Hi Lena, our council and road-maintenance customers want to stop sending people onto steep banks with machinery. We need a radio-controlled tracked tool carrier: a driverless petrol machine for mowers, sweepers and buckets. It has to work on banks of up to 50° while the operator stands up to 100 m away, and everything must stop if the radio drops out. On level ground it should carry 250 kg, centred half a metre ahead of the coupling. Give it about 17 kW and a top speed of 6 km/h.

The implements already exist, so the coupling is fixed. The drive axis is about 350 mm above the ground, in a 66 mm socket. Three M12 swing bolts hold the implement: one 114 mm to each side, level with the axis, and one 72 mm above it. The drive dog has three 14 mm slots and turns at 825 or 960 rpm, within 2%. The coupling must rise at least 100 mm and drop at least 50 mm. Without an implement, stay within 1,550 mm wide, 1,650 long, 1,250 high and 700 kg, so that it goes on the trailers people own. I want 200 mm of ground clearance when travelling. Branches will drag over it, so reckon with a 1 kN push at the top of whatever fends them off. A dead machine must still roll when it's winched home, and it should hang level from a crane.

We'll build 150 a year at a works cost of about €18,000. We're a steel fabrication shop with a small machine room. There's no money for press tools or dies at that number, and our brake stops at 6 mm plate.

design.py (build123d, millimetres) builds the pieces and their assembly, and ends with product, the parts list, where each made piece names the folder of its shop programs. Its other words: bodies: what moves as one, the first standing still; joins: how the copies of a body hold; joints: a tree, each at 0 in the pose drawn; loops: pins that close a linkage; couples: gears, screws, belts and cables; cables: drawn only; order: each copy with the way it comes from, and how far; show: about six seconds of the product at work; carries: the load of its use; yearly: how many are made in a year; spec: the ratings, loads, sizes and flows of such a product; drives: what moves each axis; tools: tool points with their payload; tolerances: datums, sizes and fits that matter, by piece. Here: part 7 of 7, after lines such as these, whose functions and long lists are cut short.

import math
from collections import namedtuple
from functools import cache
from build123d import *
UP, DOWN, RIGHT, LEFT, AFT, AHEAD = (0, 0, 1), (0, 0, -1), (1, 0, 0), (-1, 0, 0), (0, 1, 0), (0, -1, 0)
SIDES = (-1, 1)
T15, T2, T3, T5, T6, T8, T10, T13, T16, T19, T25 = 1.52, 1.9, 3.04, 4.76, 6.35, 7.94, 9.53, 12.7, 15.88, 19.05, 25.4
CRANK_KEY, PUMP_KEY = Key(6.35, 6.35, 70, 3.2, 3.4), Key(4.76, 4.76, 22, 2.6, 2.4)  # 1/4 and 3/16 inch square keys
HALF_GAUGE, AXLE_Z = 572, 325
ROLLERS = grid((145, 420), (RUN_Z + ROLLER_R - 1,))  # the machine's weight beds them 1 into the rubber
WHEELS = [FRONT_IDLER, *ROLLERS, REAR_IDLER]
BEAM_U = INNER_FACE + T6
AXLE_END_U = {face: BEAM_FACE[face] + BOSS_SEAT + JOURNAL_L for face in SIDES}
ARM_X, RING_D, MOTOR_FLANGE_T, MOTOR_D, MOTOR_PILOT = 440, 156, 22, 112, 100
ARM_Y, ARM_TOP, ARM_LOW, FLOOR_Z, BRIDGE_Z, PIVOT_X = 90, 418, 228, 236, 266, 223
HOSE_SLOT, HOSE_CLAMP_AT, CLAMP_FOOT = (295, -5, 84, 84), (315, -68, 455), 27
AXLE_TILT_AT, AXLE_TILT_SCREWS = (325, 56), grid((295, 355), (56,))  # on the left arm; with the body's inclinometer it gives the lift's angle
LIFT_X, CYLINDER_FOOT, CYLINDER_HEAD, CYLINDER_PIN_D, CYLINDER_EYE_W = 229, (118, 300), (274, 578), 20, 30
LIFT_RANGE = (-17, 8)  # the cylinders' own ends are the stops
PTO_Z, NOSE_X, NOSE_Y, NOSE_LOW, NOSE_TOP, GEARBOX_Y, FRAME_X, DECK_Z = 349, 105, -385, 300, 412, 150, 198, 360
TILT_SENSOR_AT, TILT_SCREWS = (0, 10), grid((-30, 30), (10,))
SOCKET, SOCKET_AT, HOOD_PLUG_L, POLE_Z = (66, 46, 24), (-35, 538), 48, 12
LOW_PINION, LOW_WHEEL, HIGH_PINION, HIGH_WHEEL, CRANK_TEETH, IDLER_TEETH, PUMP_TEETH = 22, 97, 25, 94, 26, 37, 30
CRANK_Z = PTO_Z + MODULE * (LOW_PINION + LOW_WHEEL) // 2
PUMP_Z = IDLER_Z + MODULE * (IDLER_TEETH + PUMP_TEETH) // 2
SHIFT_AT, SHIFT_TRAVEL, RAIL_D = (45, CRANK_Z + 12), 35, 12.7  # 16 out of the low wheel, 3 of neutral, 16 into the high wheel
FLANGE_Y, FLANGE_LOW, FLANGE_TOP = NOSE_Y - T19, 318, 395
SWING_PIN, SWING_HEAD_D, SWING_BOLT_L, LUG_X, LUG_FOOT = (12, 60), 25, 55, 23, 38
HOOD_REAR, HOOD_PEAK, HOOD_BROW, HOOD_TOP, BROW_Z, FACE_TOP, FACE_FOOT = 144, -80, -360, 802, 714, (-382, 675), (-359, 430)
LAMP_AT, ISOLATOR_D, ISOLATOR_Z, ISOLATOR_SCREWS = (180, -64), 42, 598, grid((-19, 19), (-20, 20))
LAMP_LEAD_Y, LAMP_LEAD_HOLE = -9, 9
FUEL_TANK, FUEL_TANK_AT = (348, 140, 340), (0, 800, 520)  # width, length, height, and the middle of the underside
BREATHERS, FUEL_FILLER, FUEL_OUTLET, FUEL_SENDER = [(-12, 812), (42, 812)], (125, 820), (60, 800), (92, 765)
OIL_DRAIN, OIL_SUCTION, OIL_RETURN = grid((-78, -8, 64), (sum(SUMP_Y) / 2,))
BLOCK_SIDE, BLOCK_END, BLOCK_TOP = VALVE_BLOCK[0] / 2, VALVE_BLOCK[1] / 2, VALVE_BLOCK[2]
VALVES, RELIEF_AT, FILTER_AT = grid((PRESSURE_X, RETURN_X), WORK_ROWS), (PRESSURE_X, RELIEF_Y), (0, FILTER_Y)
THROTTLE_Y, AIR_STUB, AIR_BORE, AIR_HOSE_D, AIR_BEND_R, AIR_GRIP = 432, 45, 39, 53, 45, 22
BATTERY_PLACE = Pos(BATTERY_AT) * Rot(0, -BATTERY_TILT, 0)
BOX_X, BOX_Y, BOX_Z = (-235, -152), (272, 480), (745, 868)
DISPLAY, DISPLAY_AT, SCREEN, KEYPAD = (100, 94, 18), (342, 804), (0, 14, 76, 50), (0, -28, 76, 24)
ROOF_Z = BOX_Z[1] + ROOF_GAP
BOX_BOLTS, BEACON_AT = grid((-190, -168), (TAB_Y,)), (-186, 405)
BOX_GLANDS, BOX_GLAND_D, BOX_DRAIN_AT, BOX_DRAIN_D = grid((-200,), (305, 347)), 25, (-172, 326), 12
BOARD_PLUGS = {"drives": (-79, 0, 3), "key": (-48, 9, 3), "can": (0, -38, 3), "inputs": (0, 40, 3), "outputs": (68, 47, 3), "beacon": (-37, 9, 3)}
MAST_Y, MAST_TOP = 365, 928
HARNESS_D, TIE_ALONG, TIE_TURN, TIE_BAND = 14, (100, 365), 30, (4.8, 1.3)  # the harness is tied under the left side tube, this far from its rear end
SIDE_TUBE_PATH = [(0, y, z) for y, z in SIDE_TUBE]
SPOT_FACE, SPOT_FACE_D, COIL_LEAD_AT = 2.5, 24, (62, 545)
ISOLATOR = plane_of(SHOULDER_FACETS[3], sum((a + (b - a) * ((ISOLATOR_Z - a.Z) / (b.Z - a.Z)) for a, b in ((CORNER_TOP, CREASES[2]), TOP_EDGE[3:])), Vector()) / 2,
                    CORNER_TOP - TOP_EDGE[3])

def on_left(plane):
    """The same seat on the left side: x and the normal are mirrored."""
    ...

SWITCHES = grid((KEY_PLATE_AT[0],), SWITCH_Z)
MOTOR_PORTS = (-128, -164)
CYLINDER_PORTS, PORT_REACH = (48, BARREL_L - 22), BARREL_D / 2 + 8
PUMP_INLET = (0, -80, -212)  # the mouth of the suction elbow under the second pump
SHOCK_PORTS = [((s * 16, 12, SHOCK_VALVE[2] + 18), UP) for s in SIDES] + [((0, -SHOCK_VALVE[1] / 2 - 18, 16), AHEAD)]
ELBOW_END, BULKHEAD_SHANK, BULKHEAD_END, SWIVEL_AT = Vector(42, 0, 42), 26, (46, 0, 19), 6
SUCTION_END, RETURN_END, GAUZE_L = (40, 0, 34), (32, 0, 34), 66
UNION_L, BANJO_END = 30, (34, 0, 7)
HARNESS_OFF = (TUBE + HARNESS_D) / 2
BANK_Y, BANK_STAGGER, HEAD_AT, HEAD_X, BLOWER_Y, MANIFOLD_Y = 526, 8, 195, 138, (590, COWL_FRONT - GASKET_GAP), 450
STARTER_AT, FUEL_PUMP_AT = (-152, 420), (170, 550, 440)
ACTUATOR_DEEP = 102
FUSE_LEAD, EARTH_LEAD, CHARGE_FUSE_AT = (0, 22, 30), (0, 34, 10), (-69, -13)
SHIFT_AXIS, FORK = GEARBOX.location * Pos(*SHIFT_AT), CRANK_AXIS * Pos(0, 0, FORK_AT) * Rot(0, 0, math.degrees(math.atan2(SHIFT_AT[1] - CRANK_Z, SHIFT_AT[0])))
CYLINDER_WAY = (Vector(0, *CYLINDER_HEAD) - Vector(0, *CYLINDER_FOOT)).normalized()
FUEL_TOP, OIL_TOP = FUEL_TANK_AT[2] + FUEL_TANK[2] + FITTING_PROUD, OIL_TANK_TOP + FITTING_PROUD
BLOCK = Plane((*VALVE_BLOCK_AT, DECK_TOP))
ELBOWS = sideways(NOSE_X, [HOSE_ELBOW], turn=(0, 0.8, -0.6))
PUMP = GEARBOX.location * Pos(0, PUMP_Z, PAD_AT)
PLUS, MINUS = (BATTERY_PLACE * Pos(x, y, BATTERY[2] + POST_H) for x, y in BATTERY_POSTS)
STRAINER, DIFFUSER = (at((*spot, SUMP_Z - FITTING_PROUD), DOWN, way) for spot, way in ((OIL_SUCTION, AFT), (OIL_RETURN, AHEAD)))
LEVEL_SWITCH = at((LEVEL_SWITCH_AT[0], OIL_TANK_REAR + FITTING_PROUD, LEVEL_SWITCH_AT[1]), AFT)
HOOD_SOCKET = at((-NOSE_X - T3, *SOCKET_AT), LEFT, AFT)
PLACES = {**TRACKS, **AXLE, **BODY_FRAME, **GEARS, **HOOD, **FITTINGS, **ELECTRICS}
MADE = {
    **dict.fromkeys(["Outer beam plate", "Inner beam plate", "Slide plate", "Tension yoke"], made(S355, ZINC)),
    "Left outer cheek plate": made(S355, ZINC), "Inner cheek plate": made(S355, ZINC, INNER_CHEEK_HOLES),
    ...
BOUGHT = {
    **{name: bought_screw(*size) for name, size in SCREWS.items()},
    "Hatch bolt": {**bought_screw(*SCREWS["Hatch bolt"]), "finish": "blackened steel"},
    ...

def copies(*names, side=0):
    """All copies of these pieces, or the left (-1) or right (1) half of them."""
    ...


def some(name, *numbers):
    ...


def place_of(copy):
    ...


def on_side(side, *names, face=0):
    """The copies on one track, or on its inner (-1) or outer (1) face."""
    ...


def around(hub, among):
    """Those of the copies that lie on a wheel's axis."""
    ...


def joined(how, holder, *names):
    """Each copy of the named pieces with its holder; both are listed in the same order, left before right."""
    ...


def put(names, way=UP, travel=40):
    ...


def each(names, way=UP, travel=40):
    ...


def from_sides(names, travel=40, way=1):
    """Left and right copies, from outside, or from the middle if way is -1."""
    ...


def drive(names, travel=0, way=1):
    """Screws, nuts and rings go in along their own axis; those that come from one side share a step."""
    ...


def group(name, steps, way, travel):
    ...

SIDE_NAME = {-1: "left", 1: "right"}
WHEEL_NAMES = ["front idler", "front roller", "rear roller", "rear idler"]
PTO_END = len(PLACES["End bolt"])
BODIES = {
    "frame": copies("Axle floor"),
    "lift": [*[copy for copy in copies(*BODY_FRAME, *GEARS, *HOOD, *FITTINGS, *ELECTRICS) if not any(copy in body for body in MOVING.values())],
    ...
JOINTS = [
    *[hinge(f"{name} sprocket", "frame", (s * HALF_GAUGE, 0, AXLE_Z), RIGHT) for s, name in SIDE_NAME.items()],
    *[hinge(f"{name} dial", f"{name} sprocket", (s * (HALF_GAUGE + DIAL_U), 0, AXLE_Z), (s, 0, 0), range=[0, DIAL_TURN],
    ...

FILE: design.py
COUPLES = [
    *[{"follows": f"{name} {wheel}", "drive": f"{name} sprocket", "belt": copies("Belt", side=s)[0],
       "between": [around(hub, on_side(s, "Idler disc", "Roller disc"))[0], *copies("Sprocket", side=s)]}
      for s, name in SIDE_NAME.items() for wheel, hub in zip(WHEEL_NAMES, WHEELS)],
    # The engine drives the PTO, not the other way round. This is the low speed, 816 rpm; with the shift at its far end
    # the cluster's other pinion turns the high wheel instead, at 957 rpm
    {"follows": "cluster", "drive": "pto", "ratio": -LOW_WHEEL / LOW_PINION, "between": ["Gear cluster-1", "Low wheel-1"]},
    {"follows": "input shaft", "drive": "cluster", "ratio": 1, "between": ["Feather key-1", "Gear cluster-1"]},
    # The clutch stands closed; open, it lets the engine and the pumps run on while its brake holds the PTO
    {"follows": "crankshaft", "drive": "input shaft", "ratio": 1, "between": ["Clutch drum-1", "Clutch pack-1"]},
    {"follows": "pump idler", "drive": "crankshaft", "ratio": -CRANK_TEETH / IDLER_TEETH, "between": ["Idler gear-1", "Pump pinion-1"]},
    {"follows": "pumps", "drive": "pump idler", "ratio": -IDLER_TEETH / PUMP_TEETH, "between": ["Pump gear-1", "Idler gear-1"]},
]
JOINS = [
    *joined("weld", "Front web", "Axle floor", "Pivot plate", "Arm end plate", "Bridge plate", "Arm top", "Arm rib"),
    *joined("weld", "Rear web", "Axle floor", "Pivot plate", "Arm end plate", "Bridge plate", "Arm top", "Foot lug", "Lifting eye"),
    *joined("weld", "Arm top", "Lifting eye", "Pivot plate", "Arm end plate"),
    *joined("weld", "Axle floor", "Pivot plate", "Arm end plate"),
    *joined("weld", "Bridge plate", "Pivot plate"),
    *joined("weld", "Bulkhead", "Nose side", "Nose top", "Pivot cheek", "Deck", "Bed rail"),
    *joined("weld", "Nose front", "Nose side", "Nose top", "Nose floor"),
    *joined("weld", "Nose side", "Pivot boss", "Deck", "Tank stand", "Stop plate"),
    *joined("weld", "Nose top", "Nose side", "Tank stand"),
    *joined("weld", "Nose floor", "Nose side"),
    *joined("weld", "Pivot cheek", "Pivot boss", "Deck", "Stop plate"),
    *joined("weld", ["Deck-1"], "Battery stop", "Battery cradle"),
    *joined("weld", "Bed rail", "Outrigger pad", "Lift tower"),
    *joined("weld", "Rear post", "Post sleeve"),
    *joined("weld", "Engine bed", "Bed rail"),
    *joined("weld", "Tail plate", "Bed rail", "Rear post", "Guard bar"),
    *joined("weld", "Guard bow", "Rear post", "Post disc", "Guard bar"),
    *joined("weld", "Front rib", "Deck"),
    *joined("weld", "Stay post", "Side tube", "Hood stay"),
    *joined("weld", "Nose gusset", ["Deck-1", "Nose side-1", "Front rib-1"]),
    *joined("weld", "Post disc", "Rear post"),
    *joined("weld", "Side tube", "Post disc", "Front rib", "Rod lug", "Lift tower", "Tube tab"),
    *joined("weld", "Hoop", "Hoop foot"),
    *joined("weld", "Control box", "Box end"),
    *joined("weld", "Cowl cap", "Cowl trough", "Cowl end"),
    *joined("weld", "Cowl trough", "Cowl end"),
    *joined("weld", "Exhaust pipe", "Exhaust flange", "Silencer back", "Silencer baffle"),
    *joined("weld", "Silencer shell", "Silencer front", "Silencer back", "Tail pipe", some("Silencer boss", 1, 2, 5, 6)),
    *joined("weld", "Silencer front", some("Silencer boss", 3, 4)),
    *joined("weld", "Coupling flange", "Swing lug"),
    *joined("weld", copies("Left hood shoulder", "Right hood shoulder"), copies("Left hood top", "Right hood top"), "Hood wall"),
    *joined("weld", "Hood wall", copies("Left hood skirt", "Right hood skirt")),
    *[join for top in ("Left hood top", "Right hood top") for join in joined("weld", top, "Hood strap", "Chin strap")],
    *joined("weld", "Oil tank trough", "Oil tank cap", "Oil tank end", "Tank baffle", some("Tank port", 1, 6, 7), some("Filler neck", 3, 4)),
    *joined("weld", "Oil tank cap", "Oil tank end", ["Filler neck-1"]),
    *joined("weld", "Oil tank end", some("Tank boss", 1, 2, 3, 4)),
    *joined("weld", "Fuel tank trough", "Fuel tank cap", some("Tank boss", 5, 6), some("Tank port", 2, 3, 4, 5), ["Filler neck-2"]),
    *joined("weld", "Fuel tank cap", some("Tank boss", 7, 8, 9, 10)),
    *[[ring, *around(hub, on_side(s, "Roller axle")), "press"] for s in SIDES for hub in WHEELS
      for ring in around(hub, on_side(s, "Idler disc", "Roller disc", "Roller bearing inner"))],
    *joined("press", "Sprocket shaft", "Taper cone"),
    *joined("press", "Hub ring", "Taper cup", "Hub seal", "Hub dowel"),
    *joined("press", ["Inner cheek plate-1", "Left outer cheek plate-1", "Inner cheek plate-2", "Right outer cheek plate-1"], "Stay nut"),
    *joined("press", copies("Left outer cheek plate", "Right outer cheek plate"), "Clamp nut", "Cheek nut"),
    *joined("press", "Pivot boss", "Pivot bush"),
    *joined("press", ["Coupling flange-1", "Coupling flange-1", "Swing lug-1"], "Lock pin"),
    *joined("press", "Side tube", "Tube plug"),
    *joined("press", "Gear case", "Case dowel", "Plate dowel", "Clutch seal", ["Input bearing outer-2", "Output bearing outer-2"]),
    *joined("press", "Case cover", "Case seal", ["Input bearing outer-1", "Output bearing outer-1"]),
    *joined("press", "Input shaft", "Input bearing inner"),
    *joined("press", "Engine plate", "Idler pin", "Quill bearing outer"),
    *joined("press", "Idler pin", "Idler bearing inner"),
    *joined("press", "Idler gear", "Idler bearing outer"),
    *joined("press", "Pump gear", "Quill bearing inner"),
    *joined("press", "Output shaft", "Output bearing inner"),
    *joined("press", "PTO shaft", "PTO bearing inner"),
    *joined("press", "PTO housing", "PTO bearing outer"),
    *joined("press", "Control box", "Clinch nut", "Board standoff"),
    *joined("press", ["Box bracket-1", "Box bracket-1", "Aerial mast-1", "Aerial mast-1", *["Tank stand-1"] * 3], "Tab nut"),
    *joined("press", "Cowl cap", "Cowl nut"),
    *joined("press", "Cylinder rod", "Cylinder collar"),
    *joined("linked", "Key bunch", "Key tag"),
    *joined("press", "Air hose", "Air filter", "Engine"),
    *joined("clamp", "Air hose", "Air clip"),
    *joined("tie", ["Side tube-1"], "Cable tie"),
    *joined("glue", "Cowl trough", "Cowl gasket"),
    *joined("glue", "Control panel", "Panel gasket", "Display gasket"),
    *joined("glue", "Box roof", "Beacon gasket"),
]


def beam_steps(side, face):
    """A beam plate with its bosses."""
    def mine(*names):
        return on_side(side, *names, face=face)
    out, plate_name = (side * face, 0, 0), "Outer beam plate" if face > 0 else "Inner beam plate"
    return [*put(mine(plate_name)), *put(mine("Axle boss", "Slide boss", "Inner slide boss"), out, 12), *drive(mine("Boss screw", "Inner boss screw")),
            *drive(mine("Slide bush", "Inner slide bush"), 12, -1), *put(mine("Slide plate"), (-side * face, 0, 0), 10), *drive(mine("Slide screw"))]


def track_steps(side):
    def mine(*names, face=0):
        return on_side(side, *names, face=face)

    def beam(face):
        out = (side * face, 0, 0)
        return [*drive(mine("Block bolt", face=face)), *put(mine("Spacer sleeve", "Inner sleeve", face=face), out, 24),
                *group(f"{name} {'outer' if face > 0 else 'inner'} beam", beam_steps(side, face), out, 40), *drive(mine("Spacer bolt", "Clamp bolt", face=face), 31)]

    def wheel_bearing(centre, face):
        return put(around(centre, mine("Roller bearing outer", "Roller bearing inner", face=face)), (side * face, 0, 0), 20)

    def end_bolt(centre, face):
        return [*drive(around(centre, mine("End washer", face=face)), 5), *drive(around(centre, mine("End bolt", face=face)))]

    name, outward, inward = SIDE_NAME[side], (side, 0, 0), (-side, 0, 0)
    cups, cones, clips = mine("Taper cup"), mine("Taper cone"), mine("Roller circlip")
    ring = [*put(mine("Hub ring")), *put(cups[1:], inward, 45), *put([cups[0], cones[0]], outward, 40), *put(mine("Hub seal"), outward, 15)]
    inner = [*put(mine("Inner cheek plate")), *drive(mine("Stay nut", face=-1), 28, -1), *group(f"{name} hub ring", ring, inward, 60),
             *put(mine("Sprocket shaft"), outward, 85), *put(cones[1:], inward, 45), *drive(mine("Hub nut"), 25), *put(mine("Cross spacer"), outward, 33),
             *put(mine("Tension block"), outward, 5), *beam(-1), *put(clips[:len(WHEELS)], inward, 25),
             *[step for centre in WHEELS for step in wheel_bearing(centre, -1)], *put(clips[len(WHEELS):], inward, 8),
             *drive(mine("Tension nut"), 5), *drive(mine("Tension screw"))]
    freewheel = [*put(mine("Freewheel hub", "Hub dial")), *drive(mine("Cap handle"), 10), *drive(mine("Handle screw"))]
    outer = [*put(f"{name.title()} outer cheek plate"), *drive(mine("Stay nut", face=1), 28, -1), *drive(mine("Clamp nut"), 12), *drive(mine("Cheek nut"), 5),
             *drive(mine("Wrap guard"), 12), *drive(mine("Hub bolt"))]
    # The front roller's discs pass either side of the sprocket, which is drawn out a little on its pilot and is bolted afterwards
    under_sprocket = {"path": [[side * (AXLE_END_U[-1] - BEAM_U + 0.5), 0, 0], [0, 0, -50], [side * 200, 0, 0]], "aside": dict.fromkeys(mine("Sprocket"), [side * 5, 0, 0])}
    wheels = []
    for wheel, centre in zip(WHEEL_NAMES, WHEELS):  # its end bolt draws each axle into the inner bearing
        steps = [*put(around(centre, mine("Roller axle"))), *drive(around(centre, mine("Idler disc", "Roller disc")), 85)]
        wheels += [{"group": f"{name} {wheel}", "steps": steps},
                   {"put": [f"@{name} {wheel}"], **(under_sprocket if centre == ROLLERS[0] else {"path": [[side * 80, 0, 0]]})}, *end_bolt(centre, -1)]
    return [*put(mine("Wheel motor", "Wheel motor shaft"), outward, 190), *group(f"{name} inner frame", inner, outward, 160), *drive(mine("Motor bolt")),
            *drive(mine("Hub dowel"), 85), *put(mine("Sprocket"), outward, 125), *wheels, *group(f"{name} freewheel", freewheel, outward, 50), *drive(mine("Sprocket bolt")),
            *put(mine("Tension yoke"), outward, 180), *group(f"{name} outer cheek", outer, outward, 60),
            *[step for centre in WHEELS for step in (*wheel_bearing(centre, 1), *end_bolt(centre, 1))],
            {"put": copies("Belt", side=side), "in_place": "wound"},  # endless: it is levered on before the outer beam, with the rear idler let right in
            *beam(1)]


def pin_steps(pin, *ends):
    return [*drive(pin, 58), *drive(some("Pin washer", *ends), 3), *drive(some("Pin screw", *ends))]


def bearing(shaft, number, way):
    return put([f"{shaft} bearing outer-{number}", f"{shaft} bearing inner-{number}"], way, 55)


AXLE_STEPS = [
    *put("Axle floor"), *put("Pivot plate"), *from_sides(["Arm end plate"]), *put("Bridge plate", UP, 165), *put("Arm top"), *put("Front web", AHEAD),
    *put("Rear web", AFT), *put("Arm rib", AHEAD), *put("Lifting eye"), *put("Foot lug", AFT),
    *[step for s in SIDES for step in put(copies("Cylinder barrel", "Cylinder rod", "Cylinder collar", side=s), CYLINDER_WAY, 80)], *pin_steps("Foot pin", 1, 3),
]
FRAME_STEPS = [
    *put("Bulkhead"), *from_sides(["Nose side"]), *put("Nose floor", DOWN), *put("Nose front", AHEAD), *put("Nose top"), *from_sides(["Pivot cheek"]),
    *drive("Pivot boss", 128), *put("Stop plate", AHEAD), *put("Deck"), *from_sides(["Tank stand"], 10), *put("Battery stop"), *put("Battery cradle"),
    *put("Bed rail", AFT), *put("Engine bed"), *put("Tail plate"), *put("Outrigger pad"), *put("Rear post"), *drive("Post sleeve", 34),
    *from_sides(["Post disc"]), *put("Guard bar"), *put("Guard bow", AFT, 70), *put("Front rib"), *put("Nose gusset", AHEAD),
    *put("Side tube", (Vector(SIDE_TUBE_PATH[1]) - Vector(SIDE_TUBE_PATH[2])).normalized(), 30),
    *put("Rod lug", DOWN), *put("Lift tower", DOWN),
    *from_sides(["Tube tab"], 10, -1), *put("Stay post", UP, 10), *drive("Hood stay", 10), *drive("Pivot bush", 32), *drive("Tube plug", 16),
    *put("Lift stop", DOWN, 90), *drive("Stop washer", 3), *drive("Stop bolt"), *drive("Stop screw"),
    *group("valve block", [*put("Valve block"), *drive("Gallery plug", 12)], RIGHT, 100), *drive("Valve screw"), *drive(copies("Solenoid valve", "Relief valve"), 42),
    *drive("Filter nipple", 16), *drive([*copies("Oil filter", "Banjo"), *some("Hose union", 2, 3)], 16), *put("Shock valve"), *drive("Shock screw"),
    {"put": copies("Battery", "Battery lid"), "path": [list(BATTERY_PLACE.z_axis.direction * 16), [-140, 0, 0]]},
    *put("Battery strap", LEFT, 100),
    *drive("Strap screw"), *drive(some("Tab nut", 5, 6, 7), 5), *drive(["Tab bolt-5"]),
    *put(copies("Hood socket", "Hood plug"), LEFT, 20), *drive("Socket screw"), *put(["Inclinometer-1"]), *drive(some("Sensor screw", 1, 2)),
]
PLATE_STEPS = [*put("Engine plate"), *put("Idler pin", AFT, 55), *group("quill", [*put("Pump gear"), *bearing("Quill", 1, AFT)], AHEAD, 20), *drive("Idler shim", 28),
               *group("idler", [*put("Idler gear"), *bearing("Idler", 1, AHEAD), *drive("Idler circlip", 10)], AHEAD, 130),
               *drive(["Pin washer-5"], 8), *drive(["Pin screw-5"])]
SILENCER_STEPS = [*put("Exhaust pipe"), *put("Exhaust flange", AFT, 10), *put("Silencer back", AHEAD, 130), *put("Silencer baffle", AHEAD, 50),
                  *put("Silencer shell", AHEAD, 130), *put("Tail pipe", DOWN, 12), *put("Silencer front", AHEAD, 5), *drive("Silencer boss", 16),
                  *put("Case shield", RIGHT, 40), *drive(some("Silencer screw", 5, 6))]
COWL_STEPS = [*put("Cowl cap"), *drive("Cowl nut", 5), *put("Cowl trough", DOWN, 30), *from_sides(["Cowl end"], 10), *put("Cowl gasket", AHEAD, 5)]
ENGINE_STEPS = [*put(copies("Engine", "Crankshaft")), *group("engine plate", PLATE_STEPS, AHEAD, 90), *drive("Plate screw"),
                {"put": copies("Crank key"), "path": [[0, 0, CRANK_KEY.shaft_depth + 0.5], [0, -80, 0]]},
                *put("Pump pinion", AHEAD, 85), *put("Clutch drum", AHEAD), *drive("Drum screw", 16),
                *group("cowl", COWL_STEPS, AFT, 240), *drive("Cowl screw")]
COVER_STEPS = [*put("Case cover"), *put("Case seal", AHEAD, 10), *bearing("Input", 1, AFT), *bearing("Output", 1, AFT),
               *drive(["Case plug-1", "Level plug-1", "Drain plug-1"], 12)]
POWER_STEPS = [
    *put("Gear case"), *drive([*copies("Wall plug", "Sump plug"), "Case plug-2"], 14), *put("Clutch seal", AFT, 10), *bearing("Input", 2, AHEAD),
    *put("Case dowel", AHEAD, 15), *put("Plate dowel", AFT, 15), *drive("Lead through", 10),
    *group("input shaft", [*put("Input shaft"), *drive("Feather key", 6)], AHEAD, 160), *drive("Small key", 6),
    *put(copies("Clutch coil", "Clutch pack"), AFT, 90), *drive("Clutch screw"), *drive(["Pin washer-6"], 8), *drive(["Pin screw-6"]),
    *group("output shaft", [*put("Output shaft"), *drive(some("PTO key", 3, 4, 5, 6), 6), *put("High wheel", AFT, 60), *bearing("Output", 2, AFT)], AHEAD, 110),
    *group("shift", [*put("Shift fork"), *put("Shift rail", AHEAD, 80), *drive("Fork screw", 8), *put("Gear cluster", -FORK.x_axis.direction)], AHEAD, 105),
    *put("Low wheel", AHEAD, 110), *group("cover", COVER_STEPS, AHEAD, 75), *drive("Cover screw"), *drive(some("PTO key", 1, 2), 6),
    *put("Rail seal", AHEAD, 45), *put(copies("Shift actuator", "Actuator rod"), AHEAD, 45), *drive("Actuator screw"),
    *put("Engine adapter", AFT), *drive("Adapter screw"),
    *group("engine", ENGINE_STEPS, AFT, 145), *[step for copy in copies("Engine screw") for step in drive([copy])],
    *group("pumps", [*put(copies("Pump set", "Pump shaft")), *drive("Pump key", 6)], AHEAD, 75), *drive("Pump screw"),
    *put("Exhaust gasket", LEFT, 100), *group("silencer", SILENCER_STEPS, LEFT, 120),
    *[{"put": [bolt], "path": [[0, -21, 0], list(way)]} for bolt, way in zip(copies("Exhaust bolt"), ((-60, 0, 0), (0, 0, 40)))],
    *put("Silencer guard", LEFT, 90), *drive(some("Silencer screw", 1, 2)), *put("Heat shield", LEFT, 100), *drive(some("Silencer screw", 3, 4)),
]
PTO_STEPS = [*put("PTO shaft"), *drive(some("PTO key", 9, 10), 6), *put("Cardan joint", AFT, 45), *drive("Cardan screw", 12),
             *group("PTO housing", [*put("PTO housing"), *bearing("PTO", 1, AFT), *drive("PTO circlip", 10)], AHEAD, 65),
             *[{"put": [key], "path": [list(place_of(key).z_axis.direction * 4.5), [0, -60, 0]]} for key in some("PTO key", 7, 8)],
             *put("PTO dog", AHEAD, 55), *drive([f"End washer-{PTO_END}"], 12), *drive([f"End bolt-{PTO_END}"])]
FLANGE_STEPS = [*put("Coupling flange"), *put("Swing lug"), *put("Catch hook", AFT, 60), *drive("Hook screw"), *drive(some("Swing bolt", 1, 2), 40), *put(["Swing bolt-3"], UP, 40),
                *drive(some("Swing pin", 1, 2), 61), {"put": ["Swing pin-3"], "path": [[LUG_X + SWING_PIN[1] / 2 + 1, 0, 0], [0, 0, 40]]},
                *drive("Lock pin", 19), *drive("Swing washer", 27), *drive("Swing nut", 24)]
OIL_TANK_STEPS = [*put("Oil tank trough"), *drive([*some("Tank port", 1, 6, 7), *some("Filler neck", 3, 4)], 18), *put("Tank baffle", AHEAD, 120),
                  *put("Oil tank cap", AHEAD), *drive(["Filler neck-1"], 18), *from_sides(["Oil tank end"]), *drive(some("Tank boss", 1, 2, 3, 4), 42),
                  *drive(["Oil cap-1", "Drain plug-2", "Sight glass-1"], 12), *drive("Level switch", 26), *drive(copies("Suction strainer", "Return diffuser"), GAUZE_L + 2)]
FUEL_TANK_STEPS = [*put("Fuel tank trough"), *put("Fuel tank cap", AFT, 145), *drive([*some("Tank boss", *range(5, 11)), *some("Tank port", 2, 3, 4, 5), "Filler neck-2"], 42),
                   *drive([*copies("Fuel cap", "Breather"), "Hose union-1"], 14), *drive("Fuel sender", FUEL_TANK[2])]
PANEL_STEPS = [*put("Control panel"), *put("Panel gasket", RIGHT, 5), *drive("Display gasket", 5), *drive(copies("Display", "Display glass", "Display keys"), 20), *drive("Display screw"),
               *put("Key plate", LEFT), *drive("Key rivet", 8), *drive(copies("Key switch", "Key bunch", "Key tag", "Push button"), 42), *drive("Switch nut", 40)]
BOX_STEPS = [*put("Control box"), *put("Box end", LEFT, 85), *drive("Clinch nut", 5), *drive("Board standoff", 5),
             *drive("Box drain", 8), *drive("Drain nut", 6), *drive("Control board", 85), *drive("Board screw"),
             *drive("Box gland", 10), *drive("Gland nut", 8), *drive("Panel post", 85), *drive("Post screw"), *put("Box bracket", DOWN), *drive(some("Tab nut", 1, 2), 5),
             *drive("Box screw"), *put("Beacon grommet", UP, 8), *put("Roof spacer", UP, 5), *put("Box roof", UP, 5), *put("Beacon gasket", UP, 5),
             *put(copies("Beacon", "Beacon lens")), *drive("Beacon screw"),
             *group("panel", PANEL_STEPS, LEFT, 45), *drive("Panel screw")]
AIR_STEPS = [*put("Air filter"), *group("air hose", [*put("Air hose"), *[step for clip in copies("Air clip") for step in drive([clip], 18)]], AFT, AIR_GRIP + 2),
             *put("Filter bracket", LEFT, 10), *drive(some("Filter bolt", 3, 4))]
MAST_STEPS = [*put("Aerial mast"), *drive(some("Tab nut", 3, 4), 5), *put(copies("Receiver", "Aerial"), AFT), *drive("Mast screw")]
HOOD_STEPS = [
    *put("Hood strap"), *put("Left hood top"), *put("Right hood top"), *put("Chin strap", AFT), *put("Left hood shoulder", LEFT),
    *put("Right hood shoulder", RIGHT), *from_sides(["Hood wall"]),
    *put("Left hood skirt", LEFT), *put("Right hood skirt", RIGHT), *from_sides(["Rear vent", "Front vent"], 10, -1),
    *drive("Vent rivet", 8), *put("Grille", (0, -0.7, 0.7)), *drive("Grille screw"),
    *put("Isolator", -on_left(ISOLATOR).z_dir, 32), *drive("Isolator screw"), *put(copies("Lamp", "Lamp lens"), UP, 15), *drive("Lamp nut", 12),
    *put("Lamp grommet", UP, 8),
]
ORDER = [
    *AXLE_STEPS, *group("body frame", FRAME_STEPS, CYLINDER_WAY, 360), *put("Pivot shim", UP, 120), *drive("Pivot pin", 52),
    *drive("Pivot screw"), *pin_steps("Head pin", 2, 4),
    {"put": copies("Terminal fuse", "Charge fuse"), "path": [list(BATTERY_PLACE.z_axis.direction * 12), [-100, 0, -20]]}, *drive("Earth lug", 5), *drive("Terminal screw"),
    *[{"put": copies("Outrigger", side=s), "path": [[0, 145, 0], [s * 220, 0, 0]]} for s in SIDES], *drive("Outrigger bolt"),
    *track_steps(-1), *track_steps(1), *put("Hose clamp"), *drive("Clamp screw"),
    *put(["Inclinometer-2"]), *drive(some("Sensor screw", 3, 4)),
    *[{"put": copies("Bulkhead elbow", side=s), "path": [[-s * 52, 0, 0], [0, 170, 0], [0, 0, 100]]} for s in SIDES], *drive("Elbow nut", 20), *drive("Hose elbow", 14),
    *from_sides(["Nose hatch"], 10), *drive("Hatch bolt"), *drive("Hatch screw"),
    {"group": "power pack", "steps": POWER_STEPS}, {"put": ["@power pack"], "path": [[0, 50, 0], [0, 0, 650]]}, *drive("Case washer", 3),
    *drive("Case bolt"), *from_sides(["Engine shim"]), *drive("Engine bolt"),
    *group("PTO shaft", PTO_STEPS, AHEAD, 540), *group("flange", FLANGE_STEPS, AHEAD, 30), *drive("Flange screw"),
    *put("Oil cooler"), *drive("Cooler screw"), *drive("Hood buffer", 12),
    *group("oil tank", OIL_TANK_STEPS, UP, 300), *group("fuel tank", FUEL_TANK_STEPS, UP, 400), *drive("Tank bolt"), *drive("Post bolt"),
    *put("Fuse box"), *drive("Fuse box screw"), *drive("Stop button", 22),
    *group("air cleaner", AIR_STEPS, UP, 60), *drive(some("Filter bolt", 1, 2), 60),
    *drive("Intake stud", 70), *put("Intake duct"), *drive("Duct screw"), *put("Intake post", UP, 250), *each(["Intake screen", "Hat sleeve", "Intake hat"]), *drive("Hat bolt"),
    *group("control box", BOX_STEPS, UP, 80), *group("mast", MAST_STEPS, UP, 80), *drive(some("Tab bolt", 1, 2, 3, 4)), {"put": copies("Cable tie"), "in_place": "tied"},
    *group("hood", HOOD_STEPS, UP, 380), *drive("Hood screw"),
    *group("hoop", [*put("Hoop"), *put("Hoop foot", DOWN, 16)], UP, 600),
    *drive("Hoop bolt"), *put("Belly guard", DOWN), *drive("Guard bolt"), *put("Guard block", AHEAD, 10), *drive("Guard block screw"),
]

def cable(d, *stops, side=1, finish="black rubber"):
    """A name among the stops says on which body the points after it lie; a point may have a heading as its fourth entry."""
    body, rows = "lift", []
    for stop in stops:
        if isinstance(stop, str):
            body = stop
        else:
            rows.append((body, Vector(*stop[:3]), Vector(stop[3]) if len(stop) > 3 else None))
    ways = [(point - before[1]).normalized() + (after[1] - point).normalized() if way is None else way
            for before, (_, point, way), after in zip(rows[-1:] + rows, rows, rows[1:] + rows)]
    return {"d": d, "finish": finish,
            "through": [[body, *[[round(side * v.X, 3), round(v.Y, 3), round(v.Z, 3)] for v in (point, way.normalized())]] for (body, point, _), way in zip(rows, ways)]}


def on_piece(place, point, way):
    start = (place * Pos(*point)).position
    return (*start, (place * Pos(Vector(point) + Vector(way))).position - start)


PORT_Z = AXLE_Z + 42
MOTOR_A, MOTOR_B = (ARM_X + z for z in MOTOR_PORTS)
RAM_BASE, RAM_ROD = (on_piece(PLACES["Cylinder barrel"][1], (PORT_REACH, 0, z), LEFT) for z in CYLINDER_PORTS)
LEFT_BASE, LEFT_ROD = ((-x, y, z, RIGHT) for x, y, z, _ in (RAM_BASE, RAM_ROD))
SHOCK_BASE, SHOCK_ROD, SHOCK_DRAIN = (on_piece(PLACES["Shock valve"][0], *port) for port in SHOCK_PORTS)
FUEL_FEED, BLOCK_IN, BLOCK_OUT = (on_piece(union, (0, 0, UNION_L), UP) for union in PLACES["Hose union"])
BASE_FEED, ROD_FEED = (on_piece(banjo, BANJO_END, RIGHT) for banjo in PLACES["Banjo"])
BASE_TEE, ROD_TEE, RETURN_TEE = (200, 38, 470), (200, 74, 470), (OIL_RETURN[0], -231, 512)
TRUNK_BEND, TRUNK_MID, TRUNK_END = (-195, 200, 648), (-186, 40, 622), (-150, -150, 600)
PLUG = {name: on_piece(PLACES["Control board"][0], spot, DOWN) for name, spot in BOARD_PLUGS.items()}
# Battery, starter and lamps, at the frame's side of the hood's connector and at the hood's
(SOCKET_BATTERY, SOCKET_STARTER, SOCKET_LAMPS), (PLUG_BATTERY, PLUG_STARTER, PLUG_LAMPS) = (
    [on_piece(HOOD_SOCKET, (x, y, SOCKET[2] / 2), (x, 0, 0)) for y in (-POLE_Z, POLE_Z, 0)] for x in (SOCKET[0] / 2, -SOCKET[0] / 2 - HOOD_PLUG_L))
STARTER_HELD, EARTH_HELD = (on_piece(PLACES["Hose clamp"][2], (0, 0, HOSE_CLAMP_AT[2] - ARM_TOP + up), AFT) for up in (5, -5))
LAMP_RUN = [PLUG_LAMPS, (-150, -150, 545), (-180, -140, 610), (-180, -20, 720)]


def into(end):
    return (*end[:3], -end[3])


# Where a hose or lead branches from another there is a tee or a splice, which isn't drawn; nor are the unions at pumps, motors and cylinders
HOSES = [
    *[hose for s in SIDES for hose in (
        cable(22, "frame", (MOTOR_A, 0, PORT_Z, UP), (*HOSE_CLAMP_AT, AHEAD), "lift", (283, -205, 438), (215, -268, 458), (142, -243, 535), (126, -150, 606),
              (124, -60, 622, AFT), (56, 102, 624, AFT), side=s),  # one leg of a track's closed loop
        cable(22, "frame", (MOTOR_B, 0, PORT_Z, UP), (272, -76, 445, AHEAD), "lift", (261, -198, 399), (201, -244, 352),
              on_piece(ELBOWS[1], tuple(ELBOW_END), (-21, 0, -8)), side=s),  # the other leg, outside and then inside the nose
        cable(22, on_piece(PLACES["Bulkhead elbow"][1], BULKHEAD_END, RIGHT), (67, -250, 386), (48, -191, 392), (49, -123, 424), (62, -69, 490), (56, -14, 551),
              (56, 62, 570, AFT), side=s),
        cable(8, "frame", (294, -26, PORT_Z, UP), (294, -45, 424), (294, -95, 430, AHEAD), "lift", (272, -212, 417), (200, -280, 436), (122, -238, 500), (116, -150, 568),
              (116, -50, 584, AFT), (42, 28, 592, LEFT), side=s))],  # brake release
    *[cable(8, "frame", (s * 326, -26, PORT_Z, UP), (s * 308, -36, 424), (s * 291, -68, 442, AHEAD), (s * 303, -115, 430), "lift",
            (s * 281, -214, 417), (s * 204, -288, 436), (s * 125, -256, 480),
            (*RETURN_TEE, (-s, 0, 0))) for s in SIDES],  # the motors' case drains
    cable(10, (20, -48, PUMP_Z - 42, DOWN), (26, -78, 492), (28, -150, 470, AHEAD), (34, -212, 482), (*RETURN_TEE, (1, -0.3, 1))),  # the pumps' case drain
    cable(8, BASE_FEED, BASE_TEE, (228, 62, 492), (275, 112, 455), (294, 136, 385), "right barrel", RAM_BASE),
    cable(8, ROD_FEED, ROD_TEE, (222, 108, 505), (286, 172, 492), "right barrel", RAM_ROD),
    cable(8, (*BASE_TEE, UP), (192, 80, 520), (110, 120, 526, LEFT), (-80, 120, 526, LEFT), (-150, 128, 556), (-215, 140, 530), (-275, 128, 460), (-294, 138, 385),
          "left barrel", LEFT_BASE),
    cable(8, (*ROD_TEE, UP), (185, 118, 512), (110, 132, 514, LEFT), (-80, 132, 516, LEFT), (-150, 142, 552), (-225, 158, 535), (-284, 180, 485), "left barrel", LEFT_ROD),
    cable(8, SHOCK_BASE, (0, 114, 505), (-35, 120, 526, LEFT)),
    cable(8, SHOCK_ROD, (56, 120, 498), (110, 132, 514, RIGHT)),
    cable(8, SHOCK_DRAIN, (34, 10, 440), (30, -60, 440), (28, -150, 446), (38, -222, 468), (*RETURN_TEE, (1, 0, 1))),
    cable(27, on_piece(STRAINER, SUCTION_END, RIGHT), on_piece(PUMP, PUMP_INLET, UP)),  # 170 mm of suction hose, in an S that takes up offset and movement
    cable(12, (24, -22, PUMP_Z - 42, DOWN), (34, -47, 509), (47, -104, 482), (96, -145, 466), (130, -149, 418), into(BLOCK_IN)),
    cable(12, BLOCK_OUT, (150, -170, 424), (112, -238, 442), (35, -256, 440), (-40, -246, 474), (-68, -234, 560), (-70, -234, 600, UP), (-70, -280, NOSE_TOP + 230, AHEAD)),
    cable(15, (70, -280, NOSE_TOP + 230, AFT), (68, -231, 592, DOWN), (*RETURN_TEE, DOWN), into(on_piece(DIFFUSER, RETURN_END, RIGHT))),
    cable(10, FUEL_FEED, (95, 775, 446), (170, 732, 446), (202, 660, 446), (210, 590, 442), (*FUEL_PUMP_AT, LEFT)),
]
# Rails. Battery, 12 V 13 Ah, and alternator, 30 A: terminal fuse 200 A, the hood's connector, isolator and connector again, starter (150 A peak, 25 mm2),
#   fuse box (60 A); the earth goes to the engine.
#   Control board, 12 V 25 A fuse. Its logic rail comes through a 3 A fuse and the key switch: 5 V regulator, display, receiver, both inclinometers, speed sensors, oil level switch,
#   beacon and the stop relays' coils. Cooler fan, 12 V 10 A fuse: 6.7 A through its relay in the fuse box. Shift actuator, 5 A fuse: 2 A through two reversing relays.
#   Drive rail, 12 V 20 A, from the board through two stop relays in series and back. The stop button and the receiver's two relays drop both, so that the pumps
#   centre, the brakes lose their pressure and close, the lift valves shut, the clutch opens and the engine's injection stops. The board reads the voltage
#   between and behind the two contacts, and won't start with either welded.
# Drivers on the control board, all through the trunk: four pump solenoids, four lift valves, the relief and the brake valve, 1.5 A each, lamps, 1.7 A,
#   and clutch coil, 2.5 A. Each lies between two short-circuit-proof switches, and its current is read back. Starter, fan, shift and stop relays.
#   Inputs: both speed sensors, oil temperature, oil level and the shift's position, without which the clutch stays open, through the trunk; fuel level through the harness;
#   key switch and push button on their own leads; display, receiver, inclinometers and engine controller on the CAN bus.
# Each lead carries its own return; the cores of a trunk end at their own plugs, and are drawn to one of them
LEADS = [
    cable(9, on_piece(PLUS, FUSE_LEAD, UP), (-165, 32, 566), (-135, 40, 562), into(SOCKET_BATTERY), finish="red rubber"),
    cable(9, PLUG_BATTERY, (-148, -180, 560), (-131, -268, 603), on_piece(on_left(ISOLATOR).location, (0, -9, -42), UP), finish="red rubber"),
    cable(9, PLUG_STARTER, (-160, -188, 542), (-130, -272, 585), on_piece(on_left(ISOLATOR).location, (0, 9, -42), UP), finish="red rubber"),
    cable(9, SOCKET_STARTER, (-134, 52, 530), (-140, 118, 524), (-158, 158, 500), (-184, 164, 445), (-186, 195, 408), (-181, 248, 404), (-183, 277, 397),
          (-202, 298, 394), (-236, 313, 398), STARTER_HELD, (-228, 405, 405), (-180, 445, 408), (-160, 490, 410, AFT), finish="red rubber"),
    cable(9, on_piece(MINUS, EARTH_LEAD, AFT), (-172, 170, 495), (-170, 170, 432), (-174, 200, 397), (-176, 244, 395), (-181, 274, 387), (-201, 295, 384), (-236, 312, 388),
          EARTH_HELD, (-226, 408, 382), (-160, 448, 364), (-115, 455, 360, RIGHT)),
    cable(10, (STARTER_AT[0], BLOWER_Y[0], STARTER_AT[1] - 12, AFT), (-170, 660, 440), (-160, 712, 700), (-135, 712, 850), (-105, 758, 885, AFT)),
    cable(HARNESS_D, (-110, 842, 885, AFT), (-142, 892, 872), (-206, 902, 832), (-238, 868, 780), (-242, 815, 756),
          *[on_piece(tie, (0, HARNESS_OFF, 0), UP) for tie in PLACES["Cable tie"]], (-248, 420, 634), (-256, 366, 640), (-232, 346, 668), (*BOX_GLANDS[1], BOX_Z[0] - 27, UP),
          (*BOX_GLANDS[1], BOX_Z[0] + 10, UP), (-200, 385, 800), (-200, 432, 808), PLUG["drives"]),
    cable(12, (-122, 758, 882, AHEAD), (-155, 698, 838), (-196, 696, 770), (-196, 672, 690), (-216, 636, 606), (-192, 619, 568, RIGHT)),
    cable(14, (*PLUG["outputs"][:3], LEFT), (*BOX_GLANDS[0], 810, DOWN), (*BOX_GLANDS[0], BOX_Z[0], DOWN), (*BOX_GLANDS[0], BOX_Z[0] - 27, DOWN), (-194, 268, 672), TRUNK_BEND, TRUNK_MID,
          (-160, -70, 608), (*TRUNK_END, AHEAD)),
    cable(5, (*FUEL_SENDER, FUEL_TOP + 14, UP), (60, 725, 885), (-20, 720, 880), (-65, 758, 885, AFT)),
    cable(5, (*TRUNK_BEND, RIGHT), (-44, 190, PUMP_Z + 54, RIGHT)),
    cable(5, (*TRUNK_MID, AHEAD), (-160, 20, 630), (-110, 40, 632), (-75, 62, 648), (-44, 65, PUMP_Z + 54, RIGHT)),
    cable(5, (*TRUNK_BEND, RIGHT), (-110, 226, 684), (40, 228, 684), (78, 212, 660), (44, 190, PUMP_Z + 54, LEFT)),
    cable(5, (*TRUNK_BEND, RIGHT), (-110, 226, 684), (40, 228, 684), (84, 205, 655), (66, 130, 652), (66, 88, 652), (44, 65, PUMP_Z + 54, LEFT)),
    cable(5, (*TRUNK_MID, AHEAD), (-140, -10, 602), (-38, -30, PUMP_Z, RIGHT)),
    *[cable(5, (*TRUNK_BEND, RIGHT), (-110, 234, 692), (90, 232, 692), (140, 185, 655), (150, y + 80, 590), on_piece(BLOCK.location, (x, y, BLOCK_TOP + 64), DOWN)) for x, y in (*VALVES, RELIEF_AT)],
    cable(5, (*TRUNK_BEND, RIGHT), (-90, 195, 612), (-COIL_LEAD_AT[0], 235, COIL_LEAD_AT[1], AFT),
          (-COIL_LEAD_AT[0], 276, COIL_LEAD_AT[1], AFT), (-24, 297, CRANK_Z + 30, (0.6, 0, -0.8))),
    cable(5, (*TRUNK_MID, AHEAD), (-150, 5, 590), (-92, -12, 574), (-82, -30, 530), (-62, -22, 490), (-SHIFT_AT[0], GEARBOX_Y - ACTUATOR_DEEP - 33, SHIFT_AT[1], AFT)),
    cable(5, (*TRUNK_MID, AHEAD), (-150, 5, 590), (-92, -12, 574), (-84, -36, 500), (-62, -46, 448), (-18, -48, 428), (0, TILT_SENSOR_AT[1] - 22, NOSE_TOP + 12, AFT)),
    cable(5, (*TRUNK_MID, DOWN), (-205, 30, 545), (-250, 60, 476), "frame", (22 - AXLE_TILT_AT[0], AXLE_TILT_AT[1], ARM_TOP + 12, LEFT)),
    cable(5, (*TRUNK_BEND, RIGHT), (-110, 226, 684), (-40, 230, 688), on_piece(LEVEL_SWITCH, (-10, 0, 13), RIGHT)),
    cable(6, (*TRUNK_END, AHEAD), (-135, -205, 622), (-85, -221, 618), (-28, -224, 580), (-10, -256, 545, AHEAD)),
    cable(5, (*TRUNK_MID, DOWN), (-165, 36, 570), (-128, 24, 540), into(SOCKET_LAMPS)),
    cable(5, *LAMP_RUN, (-LAMP_AT[0], LAMP_LEAD_Y, HOOD_TOP, UP), (-LAMP_AT[0], -2, 845), (-LAMP_AT[0], LAMP_AT[1] + 26, HOOD_TOP + 66, AHEAD)),
    cable(5, *LAMP_RUN, (-150, 25, 768), (-90, 40, 782), (110, 40, 782), (172, 20, 768), (LAMP_AT[0], LAMP_LEAD_Y, HOOD_TOP, UP),
          (LAMP_AT[0], -2, 845), (LAMP_AT[0], LAMP_AT[1] + 26, HOOD_TOP + 66, AHEAD)),
    cable(5, (*TRUNK_MID, DOWN), (-205, 30, 545), (-250, 45, 480), "frame", (-294, 26, 425, DOWN), (-294, 26, PORT_Z, DOWN)),
    cable(5, (*TRUNK_BEND, RIGHT), (-110, 240, 700), (110, 236, 700), (180, 170, 660), (195, 60, 600), (205, 15, 530), (250, 25, 480), "frame", (294, 26, 425, DOWN), (294, 26, PORT_Z, DOWN)),
    cable(7, (*TRUNK_BEND, RIGHT), (-110, 248, 708), (150, 250, 712), (215, 330, 725), (222, 385, 790, UP)),
    cable(4, (220, 395, 902, UP), (212, 408, 918), (195, MAST_Y + 22, 917, AHEAD)),
    cable(5, (*BEACON_AT, ROOF_Z + T2 + 6, DOWN), (*BEACON_AT, BOX_Z[1] - 6, DOWN), (-188, 412, 835), PLUG["beacon"]),
    cable(5, (BOX_X[0] + 16.5, *DISPLAY_AT, RIGHT), (-195, 372, 822), PLUG["can"]),
    *[cable(4, (BOX_X[0] - 2 * T15 + deep, y, z, RIGHT), PLUG[plug]) for (y, z), deep, plug in zip(SWITCHES, (38, 34), ("key", "inputs"))],
]

product = {
    "name": "Radio-controlled tracked tool carrier",
    "yearly": 150,
    "pieces": {**{name: {"folder": name.lower().replace(" ", "_"), **entry} for name, entry in MADE.items()}, **BOUGHT},
    "bodies": BODIES,
    "joins": JOINS,
    "joints": JOINTS,
    "loops": [{"between": [f"{name} rod", "lift"], "at": [s * LIFT_X, *CYLINDER_HEAD], "axis": list(RIGHT)} for s, name in SIDE_NAME.items()],
    "couples": COUPLES,
    "drives": [
        # 10 cc at 3120 rpm into 315 cc: 89 rpm or 6 km/h, and 970 N m at 210 bar
        *[{"joint": f"{name} sprocket", "by": copies("Wheel motor", "Wheel motor shaft", side=s), "rated": 800, "peak": 970, "speed": 534, "brake": True}
          for s, name in SIDE_NAME.items()],
        {"joint": "lift", "by": ["Cylinder barrel-1", "Cylinder rod-1"], "rated": 2800, "peak": 3100, "speed": 7, "brake": True},
        {"joint": "pto", "by": ["Engine-1", "Crankshaft-1"], "rated": 197, "peak": 220, "speed": 4900, "brake": True},  # the brake is the clutch's
        {"joint": "shift", "by": ["Shift actuator-1", "Actuator rod-1"], "rated": 500, "peak": 500, "speed": 8, "brake": True},  # its screw locks itself
    ],
    # The payload is rated for level ground; on slopes the implement works on the ground, with the lift floating
    "tools": [{"on": "Coupling flange-1", "at": [0, FLANGE_Y - 500, PTO_Z], "payload_kg": 250}],
    "carries": [{"on": ["Coupling flange-1"], "newtons": 2450}],
    "tolerances": {"together": [["Gear case", "Case cover"]]},
    "cables": [*HOSES, *LEADS],
    "order": ORDER,
    "show": [
        {"move": {"lift": LIFT_RANGE[0], "left sprocket": 180, "right sprocket": 180}, "seconds": 1.5},
        {"move": {"lift": LIFT_RANGE[1], "left sprocket": 360, "right sprocket": 0}, "seconds": 2},
        {"light": True, "move": {"lift": 0, "pto": 720, "left sprocket": 720, "right sprocket": 360}, "seconds": 2.5, "steady": True},
    ],
    "spec": {"grams": 596000, "volts": 12},
}
